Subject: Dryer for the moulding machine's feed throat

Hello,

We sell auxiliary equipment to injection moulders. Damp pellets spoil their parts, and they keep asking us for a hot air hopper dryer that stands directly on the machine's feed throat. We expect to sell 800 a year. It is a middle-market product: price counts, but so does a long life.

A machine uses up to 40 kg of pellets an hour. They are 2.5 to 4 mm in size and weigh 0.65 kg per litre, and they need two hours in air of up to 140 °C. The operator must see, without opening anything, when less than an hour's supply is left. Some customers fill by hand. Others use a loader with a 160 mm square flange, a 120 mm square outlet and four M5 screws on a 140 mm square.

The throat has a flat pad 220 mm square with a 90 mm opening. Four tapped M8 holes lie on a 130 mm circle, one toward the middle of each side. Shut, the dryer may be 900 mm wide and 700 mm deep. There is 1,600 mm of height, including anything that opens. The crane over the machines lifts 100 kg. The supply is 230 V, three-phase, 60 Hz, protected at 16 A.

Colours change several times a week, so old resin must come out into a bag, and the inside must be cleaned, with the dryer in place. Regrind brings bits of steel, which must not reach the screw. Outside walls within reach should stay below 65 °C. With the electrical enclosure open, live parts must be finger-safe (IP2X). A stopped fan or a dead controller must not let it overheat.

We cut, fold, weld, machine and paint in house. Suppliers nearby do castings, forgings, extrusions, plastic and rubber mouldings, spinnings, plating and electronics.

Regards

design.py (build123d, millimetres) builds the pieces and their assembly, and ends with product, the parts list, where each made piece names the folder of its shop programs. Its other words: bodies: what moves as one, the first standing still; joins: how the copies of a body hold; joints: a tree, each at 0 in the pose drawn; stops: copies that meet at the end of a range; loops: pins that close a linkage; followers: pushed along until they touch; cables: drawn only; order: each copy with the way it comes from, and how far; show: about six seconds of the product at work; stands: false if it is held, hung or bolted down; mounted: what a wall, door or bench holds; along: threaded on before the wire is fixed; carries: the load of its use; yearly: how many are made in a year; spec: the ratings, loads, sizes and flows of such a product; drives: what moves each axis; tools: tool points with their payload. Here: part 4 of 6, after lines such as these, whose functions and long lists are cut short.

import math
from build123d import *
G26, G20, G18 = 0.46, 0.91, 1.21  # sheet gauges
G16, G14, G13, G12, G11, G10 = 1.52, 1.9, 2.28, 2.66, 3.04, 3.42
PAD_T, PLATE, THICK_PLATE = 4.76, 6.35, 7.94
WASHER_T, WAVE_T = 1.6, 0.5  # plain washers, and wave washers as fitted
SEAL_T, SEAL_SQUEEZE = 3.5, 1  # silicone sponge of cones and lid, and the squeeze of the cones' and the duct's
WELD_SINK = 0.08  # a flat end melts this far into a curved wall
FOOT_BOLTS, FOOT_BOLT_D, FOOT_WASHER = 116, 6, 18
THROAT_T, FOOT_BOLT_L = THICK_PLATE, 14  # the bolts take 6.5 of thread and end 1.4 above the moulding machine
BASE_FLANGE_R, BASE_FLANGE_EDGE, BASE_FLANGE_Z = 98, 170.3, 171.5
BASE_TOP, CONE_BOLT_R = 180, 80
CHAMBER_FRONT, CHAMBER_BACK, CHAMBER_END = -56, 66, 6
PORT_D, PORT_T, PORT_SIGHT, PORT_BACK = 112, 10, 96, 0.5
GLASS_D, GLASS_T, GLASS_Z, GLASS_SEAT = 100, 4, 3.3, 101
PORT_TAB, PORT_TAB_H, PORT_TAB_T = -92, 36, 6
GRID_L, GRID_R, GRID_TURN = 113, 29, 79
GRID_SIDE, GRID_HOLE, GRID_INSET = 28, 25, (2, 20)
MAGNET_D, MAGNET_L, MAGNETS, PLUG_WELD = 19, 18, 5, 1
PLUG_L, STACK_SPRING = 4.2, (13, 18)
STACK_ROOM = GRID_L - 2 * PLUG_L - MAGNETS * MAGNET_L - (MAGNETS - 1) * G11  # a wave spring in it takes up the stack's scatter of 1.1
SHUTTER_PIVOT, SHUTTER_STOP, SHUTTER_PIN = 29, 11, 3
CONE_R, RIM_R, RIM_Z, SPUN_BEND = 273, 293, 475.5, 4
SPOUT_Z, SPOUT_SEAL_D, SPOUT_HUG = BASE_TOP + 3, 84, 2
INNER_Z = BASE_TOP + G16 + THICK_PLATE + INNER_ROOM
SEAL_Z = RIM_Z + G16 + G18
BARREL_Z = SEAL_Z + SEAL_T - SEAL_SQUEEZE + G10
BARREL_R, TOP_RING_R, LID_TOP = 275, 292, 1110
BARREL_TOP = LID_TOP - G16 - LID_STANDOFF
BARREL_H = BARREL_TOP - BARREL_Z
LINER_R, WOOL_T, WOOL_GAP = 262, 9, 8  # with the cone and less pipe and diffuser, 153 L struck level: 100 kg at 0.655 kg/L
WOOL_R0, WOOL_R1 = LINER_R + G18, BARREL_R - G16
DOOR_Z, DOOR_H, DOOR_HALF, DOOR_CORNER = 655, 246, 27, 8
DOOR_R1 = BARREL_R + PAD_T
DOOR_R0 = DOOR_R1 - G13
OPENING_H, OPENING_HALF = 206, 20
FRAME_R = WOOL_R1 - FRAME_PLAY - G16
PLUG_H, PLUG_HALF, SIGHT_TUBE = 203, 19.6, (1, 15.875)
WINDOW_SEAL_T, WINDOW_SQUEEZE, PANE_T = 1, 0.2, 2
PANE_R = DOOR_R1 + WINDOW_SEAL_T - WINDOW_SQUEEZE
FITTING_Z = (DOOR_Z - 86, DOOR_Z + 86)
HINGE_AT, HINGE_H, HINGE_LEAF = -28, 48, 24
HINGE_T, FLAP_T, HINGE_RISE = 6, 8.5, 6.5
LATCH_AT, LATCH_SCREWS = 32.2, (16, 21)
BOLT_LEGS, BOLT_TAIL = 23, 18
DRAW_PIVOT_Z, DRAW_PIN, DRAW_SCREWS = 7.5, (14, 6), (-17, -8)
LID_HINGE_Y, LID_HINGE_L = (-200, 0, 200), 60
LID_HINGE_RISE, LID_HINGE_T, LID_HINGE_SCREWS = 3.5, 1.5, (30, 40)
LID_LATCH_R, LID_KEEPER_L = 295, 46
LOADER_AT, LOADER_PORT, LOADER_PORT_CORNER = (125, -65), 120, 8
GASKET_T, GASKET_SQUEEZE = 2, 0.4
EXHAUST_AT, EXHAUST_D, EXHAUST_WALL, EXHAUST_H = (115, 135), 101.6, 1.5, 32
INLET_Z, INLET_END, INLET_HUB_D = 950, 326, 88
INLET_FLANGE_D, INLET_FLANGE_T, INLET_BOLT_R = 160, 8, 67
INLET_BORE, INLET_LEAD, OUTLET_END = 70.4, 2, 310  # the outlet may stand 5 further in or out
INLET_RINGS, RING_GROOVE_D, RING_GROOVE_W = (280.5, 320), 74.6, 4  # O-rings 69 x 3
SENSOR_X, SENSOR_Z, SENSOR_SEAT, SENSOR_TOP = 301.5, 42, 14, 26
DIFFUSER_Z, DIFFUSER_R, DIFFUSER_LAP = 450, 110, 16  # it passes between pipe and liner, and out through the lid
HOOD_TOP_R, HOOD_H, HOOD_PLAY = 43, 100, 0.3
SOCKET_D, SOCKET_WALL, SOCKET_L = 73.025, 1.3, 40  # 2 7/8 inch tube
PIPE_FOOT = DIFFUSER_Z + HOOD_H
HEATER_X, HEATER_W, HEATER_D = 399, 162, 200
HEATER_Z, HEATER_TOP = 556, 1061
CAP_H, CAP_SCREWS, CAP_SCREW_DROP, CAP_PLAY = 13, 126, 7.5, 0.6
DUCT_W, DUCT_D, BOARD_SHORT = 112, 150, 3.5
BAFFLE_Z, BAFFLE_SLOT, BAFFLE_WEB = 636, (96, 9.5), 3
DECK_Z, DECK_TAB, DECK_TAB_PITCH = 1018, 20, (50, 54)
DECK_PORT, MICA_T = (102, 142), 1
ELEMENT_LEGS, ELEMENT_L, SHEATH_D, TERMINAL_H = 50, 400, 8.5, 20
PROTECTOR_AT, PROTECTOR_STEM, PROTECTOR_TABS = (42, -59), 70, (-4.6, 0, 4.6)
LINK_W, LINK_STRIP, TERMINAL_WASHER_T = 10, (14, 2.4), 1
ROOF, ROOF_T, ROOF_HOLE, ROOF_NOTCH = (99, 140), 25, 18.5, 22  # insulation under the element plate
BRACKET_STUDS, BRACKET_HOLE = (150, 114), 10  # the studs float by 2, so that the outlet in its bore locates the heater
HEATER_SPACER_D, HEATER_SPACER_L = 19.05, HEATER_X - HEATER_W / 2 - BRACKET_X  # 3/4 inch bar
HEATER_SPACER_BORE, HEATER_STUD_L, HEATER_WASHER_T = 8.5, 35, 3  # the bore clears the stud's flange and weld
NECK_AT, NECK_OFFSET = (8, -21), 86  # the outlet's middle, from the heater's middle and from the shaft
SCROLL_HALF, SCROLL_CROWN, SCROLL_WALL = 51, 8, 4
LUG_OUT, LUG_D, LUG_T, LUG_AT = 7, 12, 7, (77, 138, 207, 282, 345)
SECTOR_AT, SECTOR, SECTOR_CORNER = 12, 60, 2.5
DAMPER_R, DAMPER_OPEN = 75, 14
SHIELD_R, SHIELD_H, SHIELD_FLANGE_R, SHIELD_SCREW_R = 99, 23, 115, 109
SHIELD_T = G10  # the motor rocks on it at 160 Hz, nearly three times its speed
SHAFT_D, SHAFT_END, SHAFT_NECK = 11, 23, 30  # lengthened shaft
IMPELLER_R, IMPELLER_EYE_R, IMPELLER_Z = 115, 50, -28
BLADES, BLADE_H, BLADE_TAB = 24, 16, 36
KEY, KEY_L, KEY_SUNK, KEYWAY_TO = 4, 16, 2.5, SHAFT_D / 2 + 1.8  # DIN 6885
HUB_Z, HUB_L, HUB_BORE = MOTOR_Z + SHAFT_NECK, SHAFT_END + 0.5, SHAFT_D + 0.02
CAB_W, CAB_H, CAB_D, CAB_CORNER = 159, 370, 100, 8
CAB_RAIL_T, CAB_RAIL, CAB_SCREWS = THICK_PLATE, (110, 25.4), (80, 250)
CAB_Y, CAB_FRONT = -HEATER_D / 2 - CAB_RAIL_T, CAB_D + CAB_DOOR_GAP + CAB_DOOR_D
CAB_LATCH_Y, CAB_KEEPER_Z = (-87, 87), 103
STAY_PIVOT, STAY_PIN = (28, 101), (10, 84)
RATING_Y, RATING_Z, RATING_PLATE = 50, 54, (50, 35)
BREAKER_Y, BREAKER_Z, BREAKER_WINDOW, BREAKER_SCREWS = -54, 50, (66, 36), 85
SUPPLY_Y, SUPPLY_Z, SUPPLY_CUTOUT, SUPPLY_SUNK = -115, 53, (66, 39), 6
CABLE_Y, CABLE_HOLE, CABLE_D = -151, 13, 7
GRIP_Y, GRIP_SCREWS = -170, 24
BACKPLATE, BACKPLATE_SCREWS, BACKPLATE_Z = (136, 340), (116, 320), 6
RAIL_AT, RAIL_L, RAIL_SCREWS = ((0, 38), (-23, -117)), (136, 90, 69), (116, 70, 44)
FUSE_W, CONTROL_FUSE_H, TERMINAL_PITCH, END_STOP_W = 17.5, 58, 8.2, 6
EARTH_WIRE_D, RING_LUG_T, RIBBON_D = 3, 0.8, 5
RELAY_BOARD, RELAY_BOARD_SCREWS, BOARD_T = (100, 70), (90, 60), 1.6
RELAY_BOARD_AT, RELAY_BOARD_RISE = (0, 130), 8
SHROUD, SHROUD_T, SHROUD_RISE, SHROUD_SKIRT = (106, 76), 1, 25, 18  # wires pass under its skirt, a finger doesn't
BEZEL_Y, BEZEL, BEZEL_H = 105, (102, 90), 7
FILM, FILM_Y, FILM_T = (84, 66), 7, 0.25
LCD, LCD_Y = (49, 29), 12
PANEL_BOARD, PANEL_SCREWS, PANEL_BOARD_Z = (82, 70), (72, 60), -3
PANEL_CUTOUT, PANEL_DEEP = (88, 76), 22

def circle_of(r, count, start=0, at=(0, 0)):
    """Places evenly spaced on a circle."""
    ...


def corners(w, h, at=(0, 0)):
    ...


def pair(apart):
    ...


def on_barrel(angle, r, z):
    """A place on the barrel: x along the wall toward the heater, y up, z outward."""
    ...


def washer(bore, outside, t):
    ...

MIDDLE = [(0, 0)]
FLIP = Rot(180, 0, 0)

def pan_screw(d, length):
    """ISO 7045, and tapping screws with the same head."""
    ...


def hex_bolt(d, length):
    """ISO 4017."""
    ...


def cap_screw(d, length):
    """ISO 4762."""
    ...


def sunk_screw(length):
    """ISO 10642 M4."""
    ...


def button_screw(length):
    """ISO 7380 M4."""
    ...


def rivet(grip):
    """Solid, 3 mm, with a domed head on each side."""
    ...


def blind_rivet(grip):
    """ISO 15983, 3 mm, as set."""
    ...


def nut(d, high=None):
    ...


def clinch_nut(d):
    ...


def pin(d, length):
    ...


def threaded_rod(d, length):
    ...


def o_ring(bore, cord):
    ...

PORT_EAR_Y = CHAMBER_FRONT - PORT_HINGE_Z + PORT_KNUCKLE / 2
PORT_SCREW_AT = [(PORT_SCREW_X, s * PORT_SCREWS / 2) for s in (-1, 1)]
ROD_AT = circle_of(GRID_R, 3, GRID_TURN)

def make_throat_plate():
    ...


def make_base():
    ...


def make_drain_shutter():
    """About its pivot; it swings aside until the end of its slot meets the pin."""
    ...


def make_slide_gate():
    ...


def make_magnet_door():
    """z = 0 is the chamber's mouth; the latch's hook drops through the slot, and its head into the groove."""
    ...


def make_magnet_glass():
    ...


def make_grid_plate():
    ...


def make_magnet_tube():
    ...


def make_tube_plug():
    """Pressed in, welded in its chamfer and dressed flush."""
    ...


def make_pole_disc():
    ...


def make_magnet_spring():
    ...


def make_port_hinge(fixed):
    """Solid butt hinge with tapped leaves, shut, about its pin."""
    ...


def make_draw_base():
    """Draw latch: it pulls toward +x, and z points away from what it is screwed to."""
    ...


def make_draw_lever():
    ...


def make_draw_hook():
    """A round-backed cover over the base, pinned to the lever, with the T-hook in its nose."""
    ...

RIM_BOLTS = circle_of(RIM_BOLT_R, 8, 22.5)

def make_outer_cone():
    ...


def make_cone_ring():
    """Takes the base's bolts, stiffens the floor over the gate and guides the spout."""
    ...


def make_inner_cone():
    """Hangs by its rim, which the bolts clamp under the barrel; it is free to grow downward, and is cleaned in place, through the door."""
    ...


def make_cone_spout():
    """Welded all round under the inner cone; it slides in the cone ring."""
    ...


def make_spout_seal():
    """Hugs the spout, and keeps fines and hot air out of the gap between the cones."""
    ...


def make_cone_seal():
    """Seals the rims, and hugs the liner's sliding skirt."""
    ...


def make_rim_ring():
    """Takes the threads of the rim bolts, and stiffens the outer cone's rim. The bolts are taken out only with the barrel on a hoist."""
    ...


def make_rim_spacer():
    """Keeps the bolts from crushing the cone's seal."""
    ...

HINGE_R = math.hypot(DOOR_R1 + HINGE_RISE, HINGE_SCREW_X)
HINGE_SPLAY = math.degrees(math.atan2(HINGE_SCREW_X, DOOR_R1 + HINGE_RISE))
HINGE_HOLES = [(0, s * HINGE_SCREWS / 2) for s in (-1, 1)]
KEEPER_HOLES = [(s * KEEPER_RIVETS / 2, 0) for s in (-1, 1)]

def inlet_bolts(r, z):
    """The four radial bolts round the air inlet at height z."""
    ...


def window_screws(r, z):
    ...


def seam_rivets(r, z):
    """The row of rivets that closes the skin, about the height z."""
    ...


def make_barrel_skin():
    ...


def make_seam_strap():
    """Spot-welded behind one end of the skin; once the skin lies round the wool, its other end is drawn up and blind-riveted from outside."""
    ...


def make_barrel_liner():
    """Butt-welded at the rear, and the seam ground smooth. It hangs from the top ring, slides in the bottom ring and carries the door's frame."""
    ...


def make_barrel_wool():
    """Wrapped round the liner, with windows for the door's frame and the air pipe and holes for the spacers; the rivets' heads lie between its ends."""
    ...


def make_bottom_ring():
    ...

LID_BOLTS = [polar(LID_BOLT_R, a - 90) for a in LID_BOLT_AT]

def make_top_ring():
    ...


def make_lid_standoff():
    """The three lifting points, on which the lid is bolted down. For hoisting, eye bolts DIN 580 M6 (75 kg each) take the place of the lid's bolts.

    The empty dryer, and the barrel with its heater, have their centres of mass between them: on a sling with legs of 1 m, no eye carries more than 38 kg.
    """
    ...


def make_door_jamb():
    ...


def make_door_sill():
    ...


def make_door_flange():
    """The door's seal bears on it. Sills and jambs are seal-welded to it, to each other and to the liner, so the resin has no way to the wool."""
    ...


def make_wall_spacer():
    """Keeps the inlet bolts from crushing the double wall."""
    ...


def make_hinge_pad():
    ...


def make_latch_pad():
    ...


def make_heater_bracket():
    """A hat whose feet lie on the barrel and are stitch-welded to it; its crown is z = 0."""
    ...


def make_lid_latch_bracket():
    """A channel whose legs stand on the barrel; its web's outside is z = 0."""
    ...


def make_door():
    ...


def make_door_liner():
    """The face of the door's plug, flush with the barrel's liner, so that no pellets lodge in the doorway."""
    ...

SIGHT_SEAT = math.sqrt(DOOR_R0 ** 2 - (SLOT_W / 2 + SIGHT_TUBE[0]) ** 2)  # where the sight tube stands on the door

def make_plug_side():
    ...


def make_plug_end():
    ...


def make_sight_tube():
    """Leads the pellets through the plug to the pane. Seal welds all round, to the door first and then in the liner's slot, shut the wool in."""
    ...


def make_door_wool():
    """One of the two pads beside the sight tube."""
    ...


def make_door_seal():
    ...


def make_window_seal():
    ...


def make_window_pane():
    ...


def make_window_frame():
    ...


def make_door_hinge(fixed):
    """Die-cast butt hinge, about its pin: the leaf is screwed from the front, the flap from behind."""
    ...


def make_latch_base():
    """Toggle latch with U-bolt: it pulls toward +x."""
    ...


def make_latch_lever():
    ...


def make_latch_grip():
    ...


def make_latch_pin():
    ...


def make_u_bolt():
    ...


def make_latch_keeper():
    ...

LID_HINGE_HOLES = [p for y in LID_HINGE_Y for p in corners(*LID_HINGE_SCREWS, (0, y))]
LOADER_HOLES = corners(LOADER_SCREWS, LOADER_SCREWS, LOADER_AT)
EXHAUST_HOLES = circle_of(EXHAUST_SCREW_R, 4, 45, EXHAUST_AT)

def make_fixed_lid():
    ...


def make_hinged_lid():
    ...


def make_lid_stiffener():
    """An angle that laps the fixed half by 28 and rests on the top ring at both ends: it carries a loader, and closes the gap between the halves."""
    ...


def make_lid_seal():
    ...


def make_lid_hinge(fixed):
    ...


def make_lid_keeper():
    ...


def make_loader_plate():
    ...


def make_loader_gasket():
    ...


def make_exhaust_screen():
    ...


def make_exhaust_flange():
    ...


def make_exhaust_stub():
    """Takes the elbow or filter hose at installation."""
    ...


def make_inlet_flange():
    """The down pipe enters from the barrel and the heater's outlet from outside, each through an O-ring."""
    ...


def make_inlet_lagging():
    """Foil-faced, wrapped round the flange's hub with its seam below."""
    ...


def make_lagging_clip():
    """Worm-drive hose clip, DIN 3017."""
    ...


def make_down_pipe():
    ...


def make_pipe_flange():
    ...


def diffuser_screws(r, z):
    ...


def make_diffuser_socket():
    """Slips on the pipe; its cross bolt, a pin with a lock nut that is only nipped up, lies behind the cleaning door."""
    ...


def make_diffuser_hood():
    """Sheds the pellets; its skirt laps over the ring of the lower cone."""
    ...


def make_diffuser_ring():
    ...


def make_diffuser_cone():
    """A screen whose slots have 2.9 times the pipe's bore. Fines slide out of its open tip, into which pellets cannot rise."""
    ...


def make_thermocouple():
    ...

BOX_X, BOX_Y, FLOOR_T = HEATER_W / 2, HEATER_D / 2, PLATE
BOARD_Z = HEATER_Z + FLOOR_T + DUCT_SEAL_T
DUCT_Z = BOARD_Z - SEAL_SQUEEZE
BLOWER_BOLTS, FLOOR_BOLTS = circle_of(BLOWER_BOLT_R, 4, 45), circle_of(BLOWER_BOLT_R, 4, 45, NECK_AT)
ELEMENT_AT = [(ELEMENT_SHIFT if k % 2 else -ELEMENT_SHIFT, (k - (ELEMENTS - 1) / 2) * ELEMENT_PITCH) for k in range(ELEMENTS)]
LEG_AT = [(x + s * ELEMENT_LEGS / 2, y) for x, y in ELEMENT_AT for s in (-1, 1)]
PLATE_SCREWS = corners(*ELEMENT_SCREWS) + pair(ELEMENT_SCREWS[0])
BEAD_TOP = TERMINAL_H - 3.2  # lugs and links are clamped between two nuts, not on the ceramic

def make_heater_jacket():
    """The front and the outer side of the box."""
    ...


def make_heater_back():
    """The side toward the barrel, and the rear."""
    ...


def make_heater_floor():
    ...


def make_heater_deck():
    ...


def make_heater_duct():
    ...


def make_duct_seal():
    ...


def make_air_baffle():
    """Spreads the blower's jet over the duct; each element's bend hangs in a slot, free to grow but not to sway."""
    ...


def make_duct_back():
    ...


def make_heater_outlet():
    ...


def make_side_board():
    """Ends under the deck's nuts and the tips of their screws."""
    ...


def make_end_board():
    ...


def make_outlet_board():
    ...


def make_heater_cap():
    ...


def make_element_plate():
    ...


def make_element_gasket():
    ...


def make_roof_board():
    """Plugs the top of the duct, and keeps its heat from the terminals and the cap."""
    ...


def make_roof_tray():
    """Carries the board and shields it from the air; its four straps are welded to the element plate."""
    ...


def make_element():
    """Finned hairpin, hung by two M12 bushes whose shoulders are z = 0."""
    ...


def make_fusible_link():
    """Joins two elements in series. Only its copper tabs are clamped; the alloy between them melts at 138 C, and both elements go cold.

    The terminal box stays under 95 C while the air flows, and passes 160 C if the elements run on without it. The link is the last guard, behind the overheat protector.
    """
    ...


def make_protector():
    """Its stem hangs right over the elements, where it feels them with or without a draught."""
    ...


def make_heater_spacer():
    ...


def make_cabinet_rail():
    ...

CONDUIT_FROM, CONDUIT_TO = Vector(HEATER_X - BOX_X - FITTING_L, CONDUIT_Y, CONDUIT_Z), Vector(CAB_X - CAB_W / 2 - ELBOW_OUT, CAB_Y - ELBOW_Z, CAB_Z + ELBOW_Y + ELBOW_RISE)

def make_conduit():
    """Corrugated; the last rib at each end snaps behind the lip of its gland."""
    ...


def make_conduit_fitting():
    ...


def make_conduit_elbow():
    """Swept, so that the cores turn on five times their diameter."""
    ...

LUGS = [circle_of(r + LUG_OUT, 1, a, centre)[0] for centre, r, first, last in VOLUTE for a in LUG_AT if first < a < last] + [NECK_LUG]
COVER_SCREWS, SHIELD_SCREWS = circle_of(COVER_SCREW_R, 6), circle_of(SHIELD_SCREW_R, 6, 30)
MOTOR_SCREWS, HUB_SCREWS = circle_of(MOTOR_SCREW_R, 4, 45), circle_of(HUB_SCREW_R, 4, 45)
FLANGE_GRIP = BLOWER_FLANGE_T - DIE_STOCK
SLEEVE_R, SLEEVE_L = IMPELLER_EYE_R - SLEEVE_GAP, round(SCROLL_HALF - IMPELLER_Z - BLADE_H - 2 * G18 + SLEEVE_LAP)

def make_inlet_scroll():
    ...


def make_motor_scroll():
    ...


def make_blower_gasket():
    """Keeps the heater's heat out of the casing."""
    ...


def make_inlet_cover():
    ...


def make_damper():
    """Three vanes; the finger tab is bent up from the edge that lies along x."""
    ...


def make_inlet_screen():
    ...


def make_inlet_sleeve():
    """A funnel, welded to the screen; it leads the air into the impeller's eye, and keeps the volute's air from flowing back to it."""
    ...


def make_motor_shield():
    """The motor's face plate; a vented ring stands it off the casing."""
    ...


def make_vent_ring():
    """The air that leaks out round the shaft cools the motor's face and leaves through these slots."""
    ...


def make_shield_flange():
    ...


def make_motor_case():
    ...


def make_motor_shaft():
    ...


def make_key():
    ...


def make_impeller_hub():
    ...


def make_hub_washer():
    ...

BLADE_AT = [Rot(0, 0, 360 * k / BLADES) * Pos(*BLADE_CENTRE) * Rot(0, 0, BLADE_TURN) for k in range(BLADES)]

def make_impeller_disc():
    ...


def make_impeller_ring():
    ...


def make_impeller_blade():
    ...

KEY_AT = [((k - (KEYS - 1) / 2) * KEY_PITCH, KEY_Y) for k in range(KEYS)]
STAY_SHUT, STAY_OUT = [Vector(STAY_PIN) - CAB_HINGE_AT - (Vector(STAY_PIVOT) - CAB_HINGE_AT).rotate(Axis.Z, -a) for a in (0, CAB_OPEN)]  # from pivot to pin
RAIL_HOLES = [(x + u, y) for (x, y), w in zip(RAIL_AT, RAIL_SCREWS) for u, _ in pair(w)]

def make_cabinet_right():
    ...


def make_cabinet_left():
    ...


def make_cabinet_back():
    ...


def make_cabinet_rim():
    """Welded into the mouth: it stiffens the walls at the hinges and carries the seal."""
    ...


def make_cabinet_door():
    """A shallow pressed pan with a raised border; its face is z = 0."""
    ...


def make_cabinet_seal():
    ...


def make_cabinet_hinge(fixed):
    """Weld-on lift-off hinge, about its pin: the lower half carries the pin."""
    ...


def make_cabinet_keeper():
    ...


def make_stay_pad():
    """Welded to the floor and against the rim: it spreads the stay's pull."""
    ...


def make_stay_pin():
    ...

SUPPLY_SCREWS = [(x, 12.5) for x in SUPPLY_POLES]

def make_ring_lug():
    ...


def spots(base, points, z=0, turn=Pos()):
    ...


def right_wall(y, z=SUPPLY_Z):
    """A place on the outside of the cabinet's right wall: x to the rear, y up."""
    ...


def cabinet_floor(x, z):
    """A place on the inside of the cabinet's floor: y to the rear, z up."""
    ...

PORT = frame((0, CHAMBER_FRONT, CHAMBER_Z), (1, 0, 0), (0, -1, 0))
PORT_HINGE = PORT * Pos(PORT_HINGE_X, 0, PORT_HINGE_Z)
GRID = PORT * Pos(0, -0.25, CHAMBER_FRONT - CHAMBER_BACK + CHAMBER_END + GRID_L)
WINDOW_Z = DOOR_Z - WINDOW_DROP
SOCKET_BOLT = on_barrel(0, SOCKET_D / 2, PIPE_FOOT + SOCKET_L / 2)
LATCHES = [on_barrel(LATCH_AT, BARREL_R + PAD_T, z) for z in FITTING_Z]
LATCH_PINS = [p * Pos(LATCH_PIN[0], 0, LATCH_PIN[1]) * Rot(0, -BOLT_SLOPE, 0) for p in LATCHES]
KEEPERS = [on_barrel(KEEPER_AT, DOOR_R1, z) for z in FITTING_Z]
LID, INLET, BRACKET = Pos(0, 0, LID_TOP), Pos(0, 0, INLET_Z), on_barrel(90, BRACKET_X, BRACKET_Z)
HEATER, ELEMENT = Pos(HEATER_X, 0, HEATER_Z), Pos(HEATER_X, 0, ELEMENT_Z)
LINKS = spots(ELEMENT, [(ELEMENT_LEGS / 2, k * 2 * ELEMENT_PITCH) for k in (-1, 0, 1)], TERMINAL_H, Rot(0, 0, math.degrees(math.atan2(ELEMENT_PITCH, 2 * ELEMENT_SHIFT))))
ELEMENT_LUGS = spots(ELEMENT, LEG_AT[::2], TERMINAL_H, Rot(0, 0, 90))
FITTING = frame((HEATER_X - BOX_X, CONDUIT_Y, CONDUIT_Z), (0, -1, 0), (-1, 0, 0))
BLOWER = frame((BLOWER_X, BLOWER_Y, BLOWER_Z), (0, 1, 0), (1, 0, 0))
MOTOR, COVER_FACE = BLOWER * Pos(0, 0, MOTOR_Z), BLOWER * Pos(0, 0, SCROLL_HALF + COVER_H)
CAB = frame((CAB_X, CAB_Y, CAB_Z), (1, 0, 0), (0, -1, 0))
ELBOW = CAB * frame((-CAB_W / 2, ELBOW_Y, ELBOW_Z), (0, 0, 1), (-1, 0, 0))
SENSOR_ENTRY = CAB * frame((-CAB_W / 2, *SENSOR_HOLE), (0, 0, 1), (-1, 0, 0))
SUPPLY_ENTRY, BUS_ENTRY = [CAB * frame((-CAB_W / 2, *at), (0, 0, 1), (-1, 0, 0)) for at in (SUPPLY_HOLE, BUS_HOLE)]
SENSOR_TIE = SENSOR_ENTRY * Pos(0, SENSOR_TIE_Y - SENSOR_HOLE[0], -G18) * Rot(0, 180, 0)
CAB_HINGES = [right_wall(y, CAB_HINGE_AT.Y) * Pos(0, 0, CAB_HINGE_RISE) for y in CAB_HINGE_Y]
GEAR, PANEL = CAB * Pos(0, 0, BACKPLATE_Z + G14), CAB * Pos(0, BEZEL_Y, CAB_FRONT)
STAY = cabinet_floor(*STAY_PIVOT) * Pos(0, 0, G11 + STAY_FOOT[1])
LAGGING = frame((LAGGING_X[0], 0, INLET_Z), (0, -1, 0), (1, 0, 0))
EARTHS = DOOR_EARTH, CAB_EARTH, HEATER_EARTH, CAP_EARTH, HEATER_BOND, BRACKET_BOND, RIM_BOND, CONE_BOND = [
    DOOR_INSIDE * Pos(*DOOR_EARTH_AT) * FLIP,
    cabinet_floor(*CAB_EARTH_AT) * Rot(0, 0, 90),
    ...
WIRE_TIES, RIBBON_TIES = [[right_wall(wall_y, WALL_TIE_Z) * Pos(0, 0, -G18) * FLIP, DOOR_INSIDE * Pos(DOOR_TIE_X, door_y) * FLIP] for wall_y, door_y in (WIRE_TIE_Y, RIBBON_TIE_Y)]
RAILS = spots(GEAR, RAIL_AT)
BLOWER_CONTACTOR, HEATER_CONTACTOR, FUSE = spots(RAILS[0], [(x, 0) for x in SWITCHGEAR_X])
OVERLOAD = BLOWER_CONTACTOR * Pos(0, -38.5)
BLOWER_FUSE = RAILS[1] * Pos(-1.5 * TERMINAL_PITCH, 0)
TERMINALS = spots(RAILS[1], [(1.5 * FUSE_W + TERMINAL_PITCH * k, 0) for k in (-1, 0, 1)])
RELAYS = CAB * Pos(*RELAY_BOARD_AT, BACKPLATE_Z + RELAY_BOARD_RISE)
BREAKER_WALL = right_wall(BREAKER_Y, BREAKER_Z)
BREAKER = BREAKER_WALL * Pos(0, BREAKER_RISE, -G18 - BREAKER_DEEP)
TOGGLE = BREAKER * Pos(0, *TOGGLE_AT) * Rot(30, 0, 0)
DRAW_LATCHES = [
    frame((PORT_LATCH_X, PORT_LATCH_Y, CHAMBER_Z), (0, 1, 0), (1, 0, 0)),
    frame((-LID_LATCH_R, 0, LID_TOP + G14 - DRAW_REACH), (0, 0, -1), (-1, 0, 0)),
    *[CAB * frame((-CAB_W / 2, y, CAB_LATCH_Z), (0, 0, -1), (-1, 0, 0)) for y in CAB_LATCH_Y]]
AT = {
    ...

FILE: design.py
    "Grid plate": [GRID * Pos(0, 0, -z) for z in (GRID_INSET[0] + G16, GRID_L - GRID_INSET[1])],
    "Magnet tube": spots(GRID, ROD_AT, -GRID_L),
    "Tube plug": spots(GRID, ROD_AT, -GRID_L) + spots(GRID, ROD_AT, 0, FLIP),
    "Magnet": [p for k in range(MAGNETS) for p in spots(GRID, ROD_AT, PLUG_L - GRID_L + k * (MAGNET_L + G11))],
    "Pole disc": [p for k in range(1, MAGNETS) for p in spots(GRID, ROD_AT, PLUG_L - GRID_L + k * (MAGNET_L + G11) - G11)],
    "Magnet spring": spots(GRID, ROD_AT, -PLUG_L - STACK_ROOM),
    "Magnet door": [PORT],
    "Magnet glass": [PORT * Pos(0, 0, GLASS_Z)],
    "Magnet door ring": [PORT * Pos(0, 0, GLASS_Z / 2)],
    "Magnet hinge leaf": [PORT_HINGE],
    "Magnet hinge flap": [PORT_HINGE],
    "Magnet door screw": spots(PORT, PORT_SCREW_AT, PORT_T),
    "Magnet hinge screw": spots(PORT, PORT_SCREW_AT, CHAMBER_FRONT - PORT_EAR_Y - PORT_TAB_T, FLIP),
    "Draw latch base": DRAW_LATCHES,
    "Draw latch lever": DRAW_LATCHES,
    "Draw latch hook": DRAW_LATCHES,
    "Draw latch screw": [p * Pos(x, 0, 1.2) for p in DRAW_LATCHES for x in DRAW_SCREWS],
    # cones and rims
    "Outer cone": [Pos(0, 0, BASE_TOP)],
    "Cone ring": [Pos(0, 0, BASE_TOP + G16)],
    "Cone bolt": spots(Pos(), circle_of(CONE_BOLT_R, 4, 45), BASE_FLANGE_Z, FLIP),
    "Inner cone": [Pos(0, 0, INNER_Z)],
    "Cone spout": [Pos(0, 0, SPOUT_Z)],
    "Spout seal": [Pos(0, 0, BASE_TOP + G16 + THICK_PLATE)],
    "Cone seal": [Pos(0, 0, BARREL_Z - G10 - SEAL_T)],
    "Rim ring": [Pos(0, 0, RIM_Z - PLATE)],
    "Rim spacer": spots(Pos(), RIM_BOLTS, SEAL_Z),
    "Rim bolt": spots(Pos(), RIM_BOLTS, BARREL_Z),
    # barrel
    "Bottom ring": [Pos(0, 0, BARREL_Z - G10)],
    "Barrel liner": [Pos(0, 0, BARREL_Z)],
    "Barrel wool": [Pos(0, 0, BARREL_Z)],
    "Barrel skin": [Pos(0, 0, BARREL_Z)],
    "Seam strap": [Pos(0, 0, BARREL_Z)],
    "Seam rivet": seam_rivets(BARREL_R, BARREL_Z + BARREL_H / 2),
    "Top ring": [Pos(0, 0, BARREL_TOP)],
    "Lid standoff": spots(Pos(), LID_BOLTS, BARREL_TOP),
    "Door jamb": [on_barrel(s * OPENING_HALF, (WOOL_R0 + FRAME_R) / 2, DOOR_Z) * Pos(s * G18 / 2, 0) * Rot(0, 90, 0) for s in (-1, 1)],
    "Door sill": [Pos(0, 0, DOOR_Z - OPENING_H / 2 - G18), Pos(0, 0, DOOR_Z + OPENING_H / 2)],
    "Door flange": [Pos(0, 0, DOOR_Z)],
    "Wall spacer": inlet_bolts(WOOL_R0 - WELD_SINK, INLET_Z),
    "Hinge pad": [on_barrel(HINGE_AT - HINGE_SPLAY, BARREL_R, z) for z in FITTING_Z],
    "Latch pad": [on_barrel(LATCH_AT, BARREL_R, z) for z in FITTING_Z],
    "Heater bracket": [BRACKET],
    "Lid latch bracket": [DRAW_LATCHES[1]],
    # door
    "Door": [Pos(0, 0, DOOR_Z)],
    "Door liner": [Pos(0, 0, DOOR_Z)],
    "Plug side": [on_barrel(s * PLUG_HALF, (WOOL_R0 + DOOR_R0) / 2, DOOR_Z) * Pos(-s * G18 / 2, 0) * Rot(0, 90, 0) for s in (-1, 1)],
    "Plug end": [Pos(0, 0, DOOR_Z - PLUG_H / 2), Pos(0, 0, DOOR_Z + PLUG_H / 2 - G18)],
    "Sight tube": [on_barrel(0, SIGHT_SEAT - SIGHT_TUBE[1], WINDOW_Z)],
    "Door wool": [Pos(0, 0, DOOR_Z), Pos(0, 0, DOOR_Z) * Rot(0, 180, 0)],
    "Door seal": [Pos(0, 0, DOOR_Z)],
    "Window seal": [Pos(0, 0, WINDOW_Z)],
    "Window pane": [Pos(0, 0, WINDOW_Z)],
    "Window frame": [Pos(0, 0, WINDOW_Z)],
    "Window screw": window_screws(PANE_R + PANE_T + G18, WINDOW_Z),
    "Window nut": [p * FLIP for p in window_screws(DOOR_R0 - 0.02, WINDOW_Z)],
    "Door hinge leaf": [on_barrel(HINGE_AT, HINGE_R, z) * Rot(0, -HINGE_SPLAY, 0) for z in FITTING_Z],
    "Door hinge flap": [on_barrel(HINGE_AT, HINGE_R, z) * Rot(0, HINGE_SPLAY, 0) for z in FITTING_Z],
    "Leaf screw": [p for z in FITTING_Z for p in spots(on_barrel(HINGE_AT - HINGE_SPLAY, DOOR_R1, z), HINGE_HOLES, HINGE_T)],
    "Flap screw": [p for z in FITTING_Z for p in spots(on_barrel(HINGE_AT + HINGE_SPLAY, DOOR_R0 - 0.02, z), HINGE_HOLES, 0, FLIP)],
    "Latch base": LATCHES,
    "Latch lever": LATCHES,
    "Latch grip": LATCHES,
    "Latch pin": LATCH_PINS,
    "Latch screw": [p for latch in LATCHES for p in spots(latch, corners(*LATCH_SCREWS), 2)],
    "U bolt": LATCH_PINS,
    "Lock nut": [p * Pos(-3, s * BOLT_LEGS / 2) * Rot(0, -90, 90) for p in LATCH_PINS for s in (-1, 1)],
    "Draw nut": [p * Pos(3, s * BOLT_LEGS / 2) * Rot(0, 90, 90) for p in LATCH_PINS for s in (-1, 1)],
    "Latch keeper": KEEPERS,
    "Keeper rivet": [p for keeper in KEEPERS for p in spots(keeper, KEEPER_HOLES, 2)],
    # lid
    "Lid seal": [Pos(0, 0, BARREL_TOP + G10)],
    "Fixed lid": [LID],
    "Lid stiffener": [LID * Pos(0, 0, -G16)],
    "Hinged lid": [LID],
    "Lid bolt": spots(LID, LID_BOLTS),
    "Lid hinge leaf": spots(LID, [(0, y) for y in LID_HINGE_Y], LID_HINGE_RISE),
    "Lid hinge flap": spots(LID, [(0, y) for y in LID_HINGE_Y], LID_HINGE_RISE),
    "Lid leaf screw": spots(LID, [p for p in LID_HINGE_HOLES if p[0] > 0], LID_HINGE_T),
    "Lid flap screw": spots(LID, [p for p in LID_HINGE_HOLES if p[0] < 0], LID_HINGE_T),
    "Lid leaf nut": spots(LID, [p for p in LID_HINGE_HOLES if p[0] > 0], -G16, FLIP),
    "Lid flap nut": spots(LID, [p for p in LID_HINGE_HOLES if p[0] < 0], -G16, FLIP),
    "Lid keeper": [LID * Rot(0, 0, 180) * Pos(LID_LATCH_R + DRAW_PIN[1], 0)],
    "Port nut": spots(LID, LOADER_HOLES + EXHAUST_HOLES, -G16, FLIP),
    "Loader gasket": spots(LID, [LOADER_AT]),
    "Loader plate": spots(LID, [LOADER_AT], GASKET_T - GASKET_SQUEEZE),
    "Loader bolt": spots(LID, LOADER_HOLES, GASKET_T - GASKET_SQUEEZE + G16),
    "Exhaust screen": spots(LID, [EXHAUST_AT]),
    "Exhaust flange": spots(LID, [EXHAUST_AT], G18),
    "Exhaust stub": spots(LID, [EXHAUST_AT], G18 + G11),
    "Exhaust bolt": spots(LID, EXHAUST_HOLES, G18 + G11),
    # air inlet, down pipe and diffuser
    "Down pipe": [INLET],
    "Pipe flange": [INLET],
    "Diffuser socket": [Pos(0, 0, PIPE_FOOT)],
    "Socket bolt": [SOCKET_BOLT],
    "Socket nut": [SOCKET_BOLT * Pos(0, 0, -SOCKET_D) * FLIP],
    "Diffuser hood": [Pos(0, 0, DIFFUSER_Z)],
    "Diffuser ring": [Pos(0, 0, DIFFUSER_Z)],
    "Diffuser cone": [Pos(0, 0, DIFFUSER_Z)],
    "Diffuser screw": diffuser_screws(DIFFUSER_R + HOOD_PLAY + G20, DIFFUSER_Z),
    "Inlet flange": [INLET],
    "Inlet bolt": inlet_bolts(BARREL_R + INLET_FLANGE_T, INLET_Z),
    "Inlet nut": [p * FLIP * Rot(0, 0, 90) for p in inlet_bolts(LINER_R - G14 - 0.06, INLET_Z)],
    "Inlet ring": [INLET * Pos(x, 0) * Rot(0, 90, 0) for x in INLET_RINGS],
    "Inlet lagging": [LAGGING],
    "Lagging clip": [LAGGING * Pos(0, 0, 0.3) * Rot(0, 0, 180)],
    "Thermocouple": [INLET * Pos(SENSOR_X, 0, SENSOR_Z) * Rot(0, 0, 90)],
    # heater
    "Heater floor": [HEATER],
    "Duct seal": [HEATER * Pos(0, 0, FLOOR_T)],
    "Heater duct": [Pos(HEATER_X, 0, DUCT_Z)],
    "Air baffle": [Pos(HEATER_X, 0, BAFFLE_Z)],
    "Duct back": [Pos(HEATER_X - DUCT_W / 2, 0, DUCT_Z)],
    "Heater outlet": [INLET * Pos(OUTLET_END, 0) * Rot(0, 90, 0)],
    "Heater deck": [Pos(HEATER_X, 0, DECK_Z)],
    "Deck nut": spots(Pos(HEATER_X, 0), PLATE_SCREWS, DECK_Z, FLIP),
    "Side board": [Pos(HEATER_X + (G14 - G18) / 2, 0, BOARD_Z) * Rot(0, 0, a) * Pos(0, DUCT_D / 2) for a in (180, 0)],
    "End board": [Pos(HEATER_X, 0, BOARD_Z)],
    "Outlet board": [Pos(HEATER_X, 0, BOARD_Z)],
    "Heater back": [HEATER],
    "Heater jacket": [HEATER],
    "Cabinet rail": spots(CAB, [(0, s * CAB_SCREWS[1] / 2) for s in (-1, 1)], -CAB_RAIL_T),
    "Heater stud": spots(BRACKET, corners(*BRACKET_STUDS), HEATER_SPACER_L, FLIP),
    "Heater spacer": spots(BRACKET, corners(*BRACKET_STUDS)),
    "Heater washer": spots(BRACKET, corners(*BRACKET_STUDS), -G11, FLIP),
    "Heater nut": spots(BRACKET, corners(*BRACKET_STUDS), -G11 - HEATER_WASHER_T, FLIP),
    "Element gasket": [ELEMENT * Pos(0, 0, -MICA_T)],
    "Element plate": [ELEMENT],
    "Roof board": [ELEMENT * Pos(0, 0, -ROOF_T)],
    "Roof tray": [ELEMENT * Pos(0, 0, -ROOF_T - 2 * G20)],
    "Element": spots(ELEMENT, ELEMENT_AT),
    "Element nut": spots(ELEMENT, LEG_AT, G14),
    "Back nut": spots(ELEMENT, LEG_AT, BEAD_TOP),
    "Fusible link": LINKS,
    "Element lug": ELEMENT_LUGS,
    "Terminal washer": spots(ELEMENT, LEG_AT, TERMINAL_H + RING_LUG_T),
    "Terminal nut": spots(ELEMENT, LEG_AT, TERMINAL_H + RING_LUG_T + TERMINAL_WASHER_T),
    "Overheat protector": spots(ELEMENT, [PROTECTOR_AT], G14),
    "Protector nut": spots(ELEMENT, [PROTECTOR_AT], 0, FLIP),
    "Element plate screw": spots(ELEMENT, PLATE_SCREWS, G14),
    "Heater cap": [Pos(HEATER_X, 0, HEATER_TOP)],
    "Cap screw": [Pos(HEATER_X + x, y, HEATER_TOP - CAP_SCREW_DROP) * Rot(-math.copysign(90, y), 0, 0) for x, y in corners(CAP_SCREWS, HEATER_D + 2 * (G18 + CAP_PLAY))],
    "Conduit fitting": [FITTING],
    "Conduit elbow": [ELBOW],
    "Gland nut": [FITTING * Pos(0, 0, -G14) * FLIP, ELBOW * Pos(0, 0, -G18) * FLIP],
    "Conduit": [Pos(CONDUIT_FROM)],
    # blower
    "Motor scroll": [BLOWER],
    "Inlet scroll": [BLOWER],
    "Scroll screw": spots(BLOWER, LUGS, LUG_T),
    "Motor shield": [MOTOR],
    "Vent ring": [MOTOR],
    "Shield flange": [MOTOR * Pos(0, 0, SHIELD_H - G16)],
    "Shield screw": spots(BLOWER, SHIELD_SCREWS, -SCROLL_HALF - G16, FLIP),
    "Motor case": [MOTOR],
    "Motor shaft": [MOTOR],
    "Motor screw": spots(MOTOR, MOTOR_SCREWS, SHIELD_T),
    "Shaft key": [MOTOR * Pos(SHAFT_D / 2 - KEY_SUNK, 0, SHAFT_NECK + SHAFT_END / 2)],
    "Impeller hub": spots(BLOWER, MIDDLE, HUB_Z),
    "Impeller disc": spots(BLOWER, MIDDLE, IMPELLER_Z),
    "Impeller blade": [BLOWER * Pos(0, 0, IMPELLER_Z + G18) * p for p in BLADE_AT],
    "Impeller ring": spots(BLOWER, MIDDLE, IMPELLER_Z + G18 + BLADE_H),
    "Hub screw": spots(BLOWER, HUB_SCREWS, IMPELLER_Z + G18),
    "Hub washer": spots(BLOWER, MIDDLE, HUB_Z + HUB_L),
    "Shaft screw": spots(BLOWER, MIDDLE, HUB_Z + HUB_L + G13),
    "Inlet screen": spots(BLOWER, MIDDLE, SCROLL_HALF),
    "Inlet sleeve": spots(BLOWER, MIDDLE, SCROLL_HALF - SLEEVE_L),
    "Inlet cover": spots(BLOWER, MIDDLE, SCROLL_HALF + G18),
    "Cover screw": spots(BLOWER, COVER_SCREWS, SCROLL_HALF + 2 * G18),
    "Damper": [COVER_FACE * Pos(0, 0, -2 * G18) * Rot(0, 0, SECTOR_AT + 240 + DAMPER_OPEN)],
    "Damper screw": [COVER_FACE],
    "Damper spring": spots(COVER_FACE, MIDDLE, -2 * G18, FLIP),
    "Damper nut": spots(COVER_FACE, MIDDLE, -2 * G18 - WAVE_T, FLIP),
    "Blower gasket": [HEATER * Pos(*NECK_AT, -MICA_T)],
    "Blower bolt": spots(HEATER, FLOOR_BOLTS, -MICA_T - FLANGE_GRIP, FLIP),
    # control cabinet
    "Cabinet back": [CAB],
    "Cabinet right": [CAB],
    "Cabinet left": [CAB],
    "Cabinet rim": [CAB * Pos(0, 0, CAB_D - G13)],
    "Cabinet screw": spots(CAB, corners(*CAB_SCREWS), G16),
    "Cabinet door": [CAB * Pos(0, 0, CAB_FRONT)],
    "Cabinet seal": [CAB * Pos(0, 0, CAB_D)],
    "Cabinet hinge leaf": CAB_HINGES,
    "Cabinet hinge flap": CAB_HINGES,
    "Cabinet keeper": spots(CAB, [(-CAB_W / 2 - DRAW_PIN[1], y) for y in CAB_LATCH_Y], CAB_KEEPER_Z, Rot(0, 0, 180)),
    "Cabinet latch nut": [p * Pos(x, 0, -G18) * FLIP for p in DRAW_LATCHES[2:] for x in DRAW_SCREWS],
    "Stay pad": [cabinet_floor(*STAY_PIN)],
    "Stay pin": [cabinet_floor(*STAY_PIN) * Pos(0, 0, G11)],
    "Door stay": [STAY * Rot(0, 0, math.degrees(math.atan2(-STAY_SHUT.Y, STAY_SHUT.X)))],
    "Stay bracket": [STAY * Pos(0, 0, -G13)],
    "Stay stud": [STAY],
    "Stay spring": [STAY * Pos(0, 0, G14)],
    "Stay nut": [STAY * Pos(0, 0, G14 + WAVE_T)],
    "Backplate standoff": spots(CAB, corners(*BACKPLATE_SCREWS)),
    "Backplate": [GEAR * Pos(0, 0, -G14)],
    "Backplate screw": spots(GEAR, corners(*BACKPLATE_SCREWS)),
    "Contactor rail": [RAILS[0]],
    "Terminal rail": [RAILS[1]],
    "Rail screw": spots(GEAR, RAIL_HOLES, 1),
    "Rail nut": spots(GEAR, RAIL_HOLES, -G14, FLIP),
    "Blower contactor": [BLOWER_CONTACTOR],
    "Heater contactor": [HEATER_CONTACTOR],
    "Overload relay": [OVERLOAD],
    "Fuse holder": [FUSE],
    "Blower fuse holder": [BLOWER_FUSE],
    "Earth terminal": TERMINALS,
    "End stop": spots(RAILS[1], pair(3 * FUSE_W + len(TERMINALS) * TERMINAL_PITCH + END_STOP_W)) + spots(FUSE, pair(2 * TERMINAL_PITCH + END_STOP_W)),
    "Board standoff": spots(RELAYS, corners(*RELAY_BOARD_SCREWS), -RELAY_BOARD_RISE),
    "Relay board": [RELAYS],
    "Board shroud": [RELAYS * Pos(0, 0, BOARD_T + SHROUD_RISE + SHROUD_T)],
    "Shroud spacer": spots(RELAYS, corners(*RELAY_BOARD_SCREWS), BOARD_T),
    "Board screw": spots(RELAYS, corners(*RELAY_BOARD_SCREWS), BOARD_T + SHROUD_RISE + SHROUD_T),
    "Breaker bracket": [BREAKER_WALL * Pos(0, 0, -G18)],
    "Breaker rail": [BREAKER],
    "Breaker rail screw": spots(BREAKER, pair(RAIL_SCREWS[2]), 1),
    "Breaker rail nut": spots(BREAKER, pair(RAIL_SCREWS[2]), -G16, FLIP),
    "Breaker": [BREAKER],
    "Breaker toggle": [TOGGLE],
    "Bracket screw": spots(BREAKER_WALL, pair(BREAKER_SCREWS)),
    "Supply terminals": [right_wall(SUPPLY_Y)],
    "Supply screw": spots(right_wall(SUPPLY_Y), SUPPLY_SCREWS, -SUPPLY_SUNK),
    "Supply cover": [right_wall(SUPPLY_Y)],
    "Supply gland": [SUPPLY_ENTRY],
    "Supply gland nut": [SUPPLY_ENTRY * Pos(0, 0, -G18) * FLIP],
    "Sensor grommet": [SENSOR_ENTRY],
    "Bus grommet": [BUS_ENTRY],
    "Grommet": [right_wall(CABLE_Y)],
    "Cable grip": [right_wall(GRIP_Y) * Pos(0, 0, -G18)],
    "Grip screw": spots(right_wall(GRIP_Y), pair(GRIP_SCREWS)),
    "Rating plate": [right_wall(RATING_Y, RATING_Z)],
    "Earth stud": EARTHS[:-2] + [place * Pos(0, 0, -WELD_SINK) for place in (RIM_BOND, CONE_BOND)],
    "Earth lug": EARTHS,
    "Earth nut": [place * Pos(0, 0, RING_LUG_T) for place in EARTHS],
    "Wire tie": WIRE_TIES,
    "Ribbon tie": RIBBON_TIES,
    "Sensor tie": [SENSOR_TIE],
    "Bezel": [PANEL],
    "Face film": [PANEL * Pos(0, 0, BEZEL_H - FILM_T)],
    "Start key": spots(PANEL, KEY_AT[:1], PANEL_BOARD_Z),
    "Panel key": spots(PANEL, KEY_AT[1:], PANEL_BOARD_Z),
    "Display": [PANEL * Pos(0, LCD_Y, PANEL_BOARD_Z)],
    "Display board": [PANEL * Pos(0, 0, PANEL_BOARD_Z - BOARD_T)],
    "Controller cover": [PANEL],
    "Controller screw": spots(PANEL, corners(*PANEL_SCREWS), -PANEL_DEEP, FLIP),
}

def placed(name, piece):
    return [place * piece for place in AT[name]]


if __name__ == "__main__":
    assembly = Compound(children=[
        *placed("Throat plate", make_throat_plate()),  # Throat plate
        *placed("Base", make_base()),  # Base
        *placed("Foot washer", washer(6.4, FOOT_WASHER, WASHER_T)),  # Foot washer
        *placed("Foot bolt", hex_bolt(FOOT_BOLT_D, FOOT_BOLT_L)),  # Foot bolt
        *placed("Drain shutter", make_drain_shutter()),  # Drain shutter
        *placed("Shutter stud", threaded_rod(5, 18)),  # Shutter stud
        *placed("Shutter spring", washer(5.3, 10, WAVE_T)),  # Shutter spring
        *placed("Shutter nut", nut(5, 6.2)),  # Shutter nut
        *placed("Shutter pin", pin(SHUTTER_PIN, 12)),  # Shutter pin
        *placed("Slide gate", make_slide_gate()),  # Slide gate
        *placed("Gate stop", cap_screw(4, 8)),  # Gate stop
        *placed("Gate stop nut", nut(4)),  # Gate stop nut
        *placed("Grid plate", make_grid_plate()),  # Grid plate
        *placed("Magnet tube", make_magnet_tube()),  # Magnet tube
        *placed("Tube plug", make_tube_plug()),  # Tube plug
        *placed("Magnet", pin(MAGNET_D, MAGNET_L)),  # Magnet
        *placed("Pole disc", make_pole_disc()),  # Pole disc
        *placed("Magnet spring", make_magnet_spring()),  # Magnet spring
        *placed("Magnet door", make_magnet_door()),  # Magnet door
        *placed("Magnet glass", make_magnet_glass()),  # Magnet glass
        *placed("Magnet door ring", o_ring(94, 4)),  # Magnet door ring
        *placed("Magnet hinge leaf", make_port_hinge(True)),  # Magnet hinge leaf
        *placed("Magnet hinge flap", make_port_hinge(False)),  # Magnet hinge flap
        *placed("Magnet door screw", pan_screw(4, 10)),  # Magnet door screw
        *placed("Magnet hinge screw", pan_screw(4, 10)),  # Magnet hinge screw
        *placed("Draw latch base", make_draw_base()),  # Draw latch base
        *placed("Draw latch lever", make_draw_lever()),  # Draw latch lever
        *placed("Draw latch hook", make_draw_hook()),  # Draw latch hook
        *placed("Draw latch screw", pan_screw(3, 6)),  # Draw latch screw
        *placed("Outer cone", make_outer_cone()),  # Outer cone
        *placed("Cone ring", make_cone_ring()),  # Cone ring
        *placed("Cone bolt", hex_bolt(8, 20)),  # Cone bolt
        *placed("Inner cone", make_inner_cone()),  # Inner cone
        *placed("Cone spout", make_cone_spout()),  # Cone spout
        *placed("Spout seal", make_spout_seal()),  # Spout seal
        *placed("Cone seal", make_cone_seal()),  # Cone seal
        *placed("Rim ring", make_rim_ring()),  # Rim ring
        *placed("Rim spacer", make_rim_spacer()),  # Rim spacer
        *placed("Rim bolt", hex_bolt(6, 16)),  # Rim bolt
        *placed("Bottom ring", make_bottom_ring()),  # Bottom ring
        *placed("Barrel liner", make_barrel_liner()),  # Barrel liner
        *placed("Barrel wool", make_barrel_wool()),  # Barrel wool
        *placed("Barrel skin", make_barrel_skin()),  # Barrel skin
        *placed("Seam strap", make_seam_strap()),  # Seam strap
        *placed("Seam rivet", blind_rivet(2.75)),  # Seam rivet
        *placed("Top ring", make_top_ring()),  # Top ring
        *placed("Lid standoff", make_lid_standoff()),  # Lid standoff
        *placed("Door jamb", make_door_jamb()),  # Door jamb
        *placed("Door sill", make_door_sill()),  # Door sill
        *placed("Door flange", make_door_flange()),  # Door flange
        *placed("Wall spacer", make_wall_spacer()),  # Wall spacer
        *placed("Hinge pad", make_hinge_pad()),  # Hinge pad
        *placed("Latch pad", make_latch_pad()),  # Latch pad
        *placed("Heater bracket", make_heater_bracket()),  # Heater bracket
        *placed("Lid latch bracket", make_lid_latch_bracket()),  # Lid latch bracket
        *placed("Door", make_door()),  # Door
        *placed("Door liner", make_door_liner()),  # Door liner
        *placed("Plug side", make_plug_side()),  # Plug side
        *placed("Plug end", make_plug_end()),  # Plug end
        *placed("Sight tube", make_sight_tube()),  # Sight tube
        *placed("Door wool", make_door_wool()),  # Door wool
        *placed("Door seal", make_door_seal()),  # Door seal
        *placed("Window seal", make_window_seal()),  # Window seal
        *placed("Window pane", make_window_pane()),  # Window pane
        *placed("Window frame", make_window_frame()),  # Window frame
        *placed("Window screw", pan_screw(4, 10)),  # Window screw
        *placed("Window nut", clinch_nut(4)),  # Window nut
        *placed("Door hinge leaf", make_door_hinge(True)),  # Door hinge leaf
        *placed("Door hinge flap", make_door_hinge(False)),  # Door hinge flap
        *placed("Leaf screw", sunk_screw(10)),  # Leaf screw
        *placed("Flap screw", button_screw(8)),  # Flap screw
        *placed("Latch base", make_latch_base()),  # Latch base
        *placed("Latch lever", make_latch_lever()),  # Latch lever
        *placed("Latch grip", make_latch_grip()),  # Latch grip
        *placed("Latch pin", make_latch_pin()),  # Latch pin
        *placed("Latch screw", pan_screw(4, 6)),  # Latch screw
        *placed("U bolt", make_u_bolt()),  # U bolt
        *placed("Lock nut", nut(4)),  # Lock nut
        *placed("Draw nut", nut(4)),  # Draw nut
        *placed("Latch keeper", make_latch_keeper()),  # Latch keeper
        *placed("Keeper rivet", rivet(4.3)),  # Keeper rivet
        *placed("Lid seal", make_lid_seal()),  # Lid seal
        *placed("Fixed lid", make_fixed_lid()),  # Fixed lid
        *placed("Lid stiffener", make_lid_stiffener()),  # Lid stiffener
        *placed("Hinged lid", make_hinged_lid()),  # Hinged lid
        *placed("Lid bolt", hex_bolt(6, 16)),  # Lid bolt
        *placed("Lid hinge leaf", make_lid_hinge(True)),  # Lid hinge leaf
        *placed("Lid hinge flap", make_lid_hinge(False)),  # Lid hinge flap
        *placed("Lid leaf screw", pan_screw(4, 6)),  # Lid leaf screw
        *placed("Lid flap screw", pan_screw(4, 6)),  # Lid flap screw
        *placed("Lid leaf nut", clinch_nut(4)),  # Lid leaf nut
        *placed("Lid flap nut", clinch_nut(4)),  # Lid flap nut
        *placed("Lid keeper", make_lid_keeper()),  # Lid keeper
        *placed("Port nut", clinch_nut(5)),  # Port nut
        *placed("Loader gasket", make_loader_gasket()),  # Loader gasket
        *placed("Loader plate", make_loader_plate()),  # Loader plate
        *placed("Loader bolt", hex_bolt(5, 10)),  # Loader bolt
        *placed("Exhaust screen", make_exhaust_screen()),  # Exhaust screen
        *placed("Exhaust flange", make_exhaust_flange()),  # Exhaust flange
        *placed("Exhaust stub", make_exhaust_stub()),  # Exhaust stub
        *placed("Exhaust bolt", hex_bolt(5, 10)),  # Exhaust bolt
        *placed("Down pipe", make_down_pipe()),  # Down pipe
        *placed("Pipe flange", make_pipe_flange()),  # Pipe flange
        *placed("Diffuser socket", make_diffuser_socket()),  # Diffuser socket
        *placed("Socket bolt", hex_bolt(6, 90)),  # Socket bolt
        *placed("Socket nut", nut(6, 6)),  # Socket nut
        *placed("Diffuser hood", make_diffuser_hood()),  # Diffuser hood
        *placed("Diffuser ring", make_diffuser_ring()),  # Diffuser ring
        *placed("Diffuser cone", make_diffuser_cone()),  # Diffuser cone
        *placed("Diffuser screw", pan_screw(4, 8)),  # Diffuser screw
        *placed("Inlet flange", make_inlet_flange()),  # Inlet flange
        *placed("Inlet bolt", hex_bolt(8, 35)),  # Inlet bolt
        *placed("Inlet nut", nut(8)),  # Inlet nut
        *placed("Inlet ring", o_ring(69, 3)),  # Inlet ring
        *placed("Inlet lagging", make_inlet_lagging()),  # Inlet lagging
        *placed("Lagging clip", make_lagging_clip()),  # Lagging clip
        *placed("Thermocouple", make_thermocouple()),  # Thermocouple
        *placed("Heater floor", make_heater_floor()),  # Heater floor
        *placed("Duct seal", make_duct_seal()),  # Duct seal
        *placed("Heater duct", make_heater_duct()),  # Heater duct
        *placed("Air baffle", make_air_baffle()),  # Air baffle
        *placed("Duct back", make_duct_back()),  # Duct back
        *placed("Heater outlet", make_heater_outlet()),  # Heater outlet
        *placed("Heater deck", make_heater_deck()),  # Heater deck
        *placed("Deck nut", clinch_nut(4)),  # Deck nut
        *placed("Side board", make_side_board()),  # Side board
        *placed("End board", make_end_board()),  # End board
        *placed("Outlet board", make_outlet_board()),  # Outlet board
        *placed("Heater back", make_heater_back()),  # Heater back
        *placed("Heater jacket", make_heater_jacket()),  # Heater jacket
        *placed("Cabinet rail", make_cabinet_rail()),  # Cabinet rail
        *placed("Heater stud", pin(6, HEATER_STUD_L)),  # Heater stud
        *placed("Heater spacer", make_heater_spacer()),  # Heater spacer
        *placed("Heater washer", washer(6.4, 17, HEATER_WASHER_T)),  # Heater washer
        *placed("Heater nut", nut(6, 7)),  # Heater nut
        *placed("Element gasket", make_element_gasket()),  # Element gasket
        *placed("Element plate", make_element_plate()),  # Element plate
        *placed("Roof board", make_roof_board()),  # Roof board
        *placed("Roof tray", make_roof_tray()),  # Roof tray
        *placed("Element", make_element()),  # Element
        *placed("Element nut", nut(12)),  # Element nut
        *placed("Back nut", nut(4)),  # Back nut
        *placed("Fusible link", make_fusible_link()),  # Fusible link
        *placed("Element lug", make_ring_lug()),  # Element lug
        *placed("Terminal washer", washer(4.3, 9, TERMINAL_WASHER_T)),  # Terminal washer
        *placed("Terminal nut", nut(4)),  # Terminal nut
        *placed("Overheat protector", make_protector()),  # Overheat protector
        *placed("Protector nut", nut(8)),  # Protector nut
        *placed("Element plate screw", pan_screw(4, 8)),  # Element plate screw
        *placed("Heater cap", make_heater_cap()),  # Heater cap
        *placed("Cap screw", pan_screw(4.2, 9.5)),  # Cap screw
        *placed("Conduit fitting", make_conduit_fitting()),  # Conduit fitting
        *placed("Conduit elbow", make_conduit_elbow()),  # Conduit elbow
        *placed("Gland nut", nut(16)),  # Gland nut
        *placed("Conduit", make_conduit()),  # Conduit
        *placed("Motor scroll", make_motor_scroll()),  # Motor scroll
        *placed("Inlet scroll", make_inlet_scroll()),  # Inlet scroll
        *placed("Scroll screw", pan_screw(4, 12)),  # Scroll screw
        *placed("Motor shield", make_motor_shield()),  # Motor shield
        *placed("Vent ring", make_vent_ring()),  # Vent ring
        *placed("Shield flange", make_shield_flange()),  # Shield flange
        *placed("Shield screw", pan_screw(4, 8)),  # Shield screw
        *placed("Motor case", make_motor_case()),  # Motor case
        *placed("Motor shaft", make_motor_shaft()),  # Motor shaft
        *placed("Motor screw", pan_screw(5, 12)),  # Motor screw
        *placed("Shaft key", make_key()),  # Shaft key
        *placed("Impeller hub", make_impeller_hub()),  # Impeller hub
        *placed("Impeller disc", make_impeller_disc()),  # Impeller disc
        *placed("Impeller blade", make_impeller_blade()),  # Impeller blade
        *placed("Impeller ring", make_impeller_ring()),  # Impeller ring
        *placed("Hub screw", pan_screw(4, 10)),  # Hub screw
        *placed("Hub washer", make_hub_washer()),  # Hub washer
        *placed("Shaft screw", cap_screw(4, 10)),  # Shaft screw
        *placed("Inlet screen", make_inlet_screen()),  # Inlet screen
        *placed("Inlet sleeve", make_inlet_sleeve()),  # Inlet sleeve
        *placed("Inlet cover", make_inlet_cover()),  # Inlet cover
        *placed("Cover screw", pan_screw(4, 8)),  # Cover screw
        *placed("Damper", make_damper()),  # Damper
        *placed("Damper screw", pan_screw(4, 10)),  # Damper screw
        *placed("Damper spring", washer(4.3, 9, WAVE_T)),  # Damper spring
        *placed("Damper nut", nut(4, 5)),  # Damper nut
        *placed("Blower gasket", make_blower_gasket()),  # Blower gasket
        *placed("Blower bolt", cap_screw(6, 14)),  # Blower bolt
        *placed("Cabinet back", make_cabinet_back()),  # Cabinet back
        *placed("Cabinet right", make_cabinet_right()),  # Cabinet right
        *placed("Cabinet left", make_cabinet_left()),  # Cabinet left
        *placed("Cabinet rim", make_cabinet_rim()),  # Cabinet rim
        *placed("Cabinet screw", pan_screw(5, 8)),  # Cabinet screw
        *placed("Cabinet door", make_cabinet_door()),  # Cabinet door
        *placed("Cabinet seal", make_cabinet_seal()),  # Cabinet seal
        *placed("Cabinet hinge leaf", make_cabinet_hinge(True)),  # Cabinet hinge leaf
        *placed("Cabinet hinge flap", make_cabinet_hinge(False)),  # Cabinet hinge flap
        *placed("Cabinet keeper", make_cabinet_keeper()),  # Cabinet keeper
        *placed("Cabinet latch nut", clinch_nut(3)),  # Cabinet latch nut
        *placed("Stay pad", make_stay_pad()),  # Stay pad
        *placed("Stay pin", make_stay_pin()),  # Stay pin
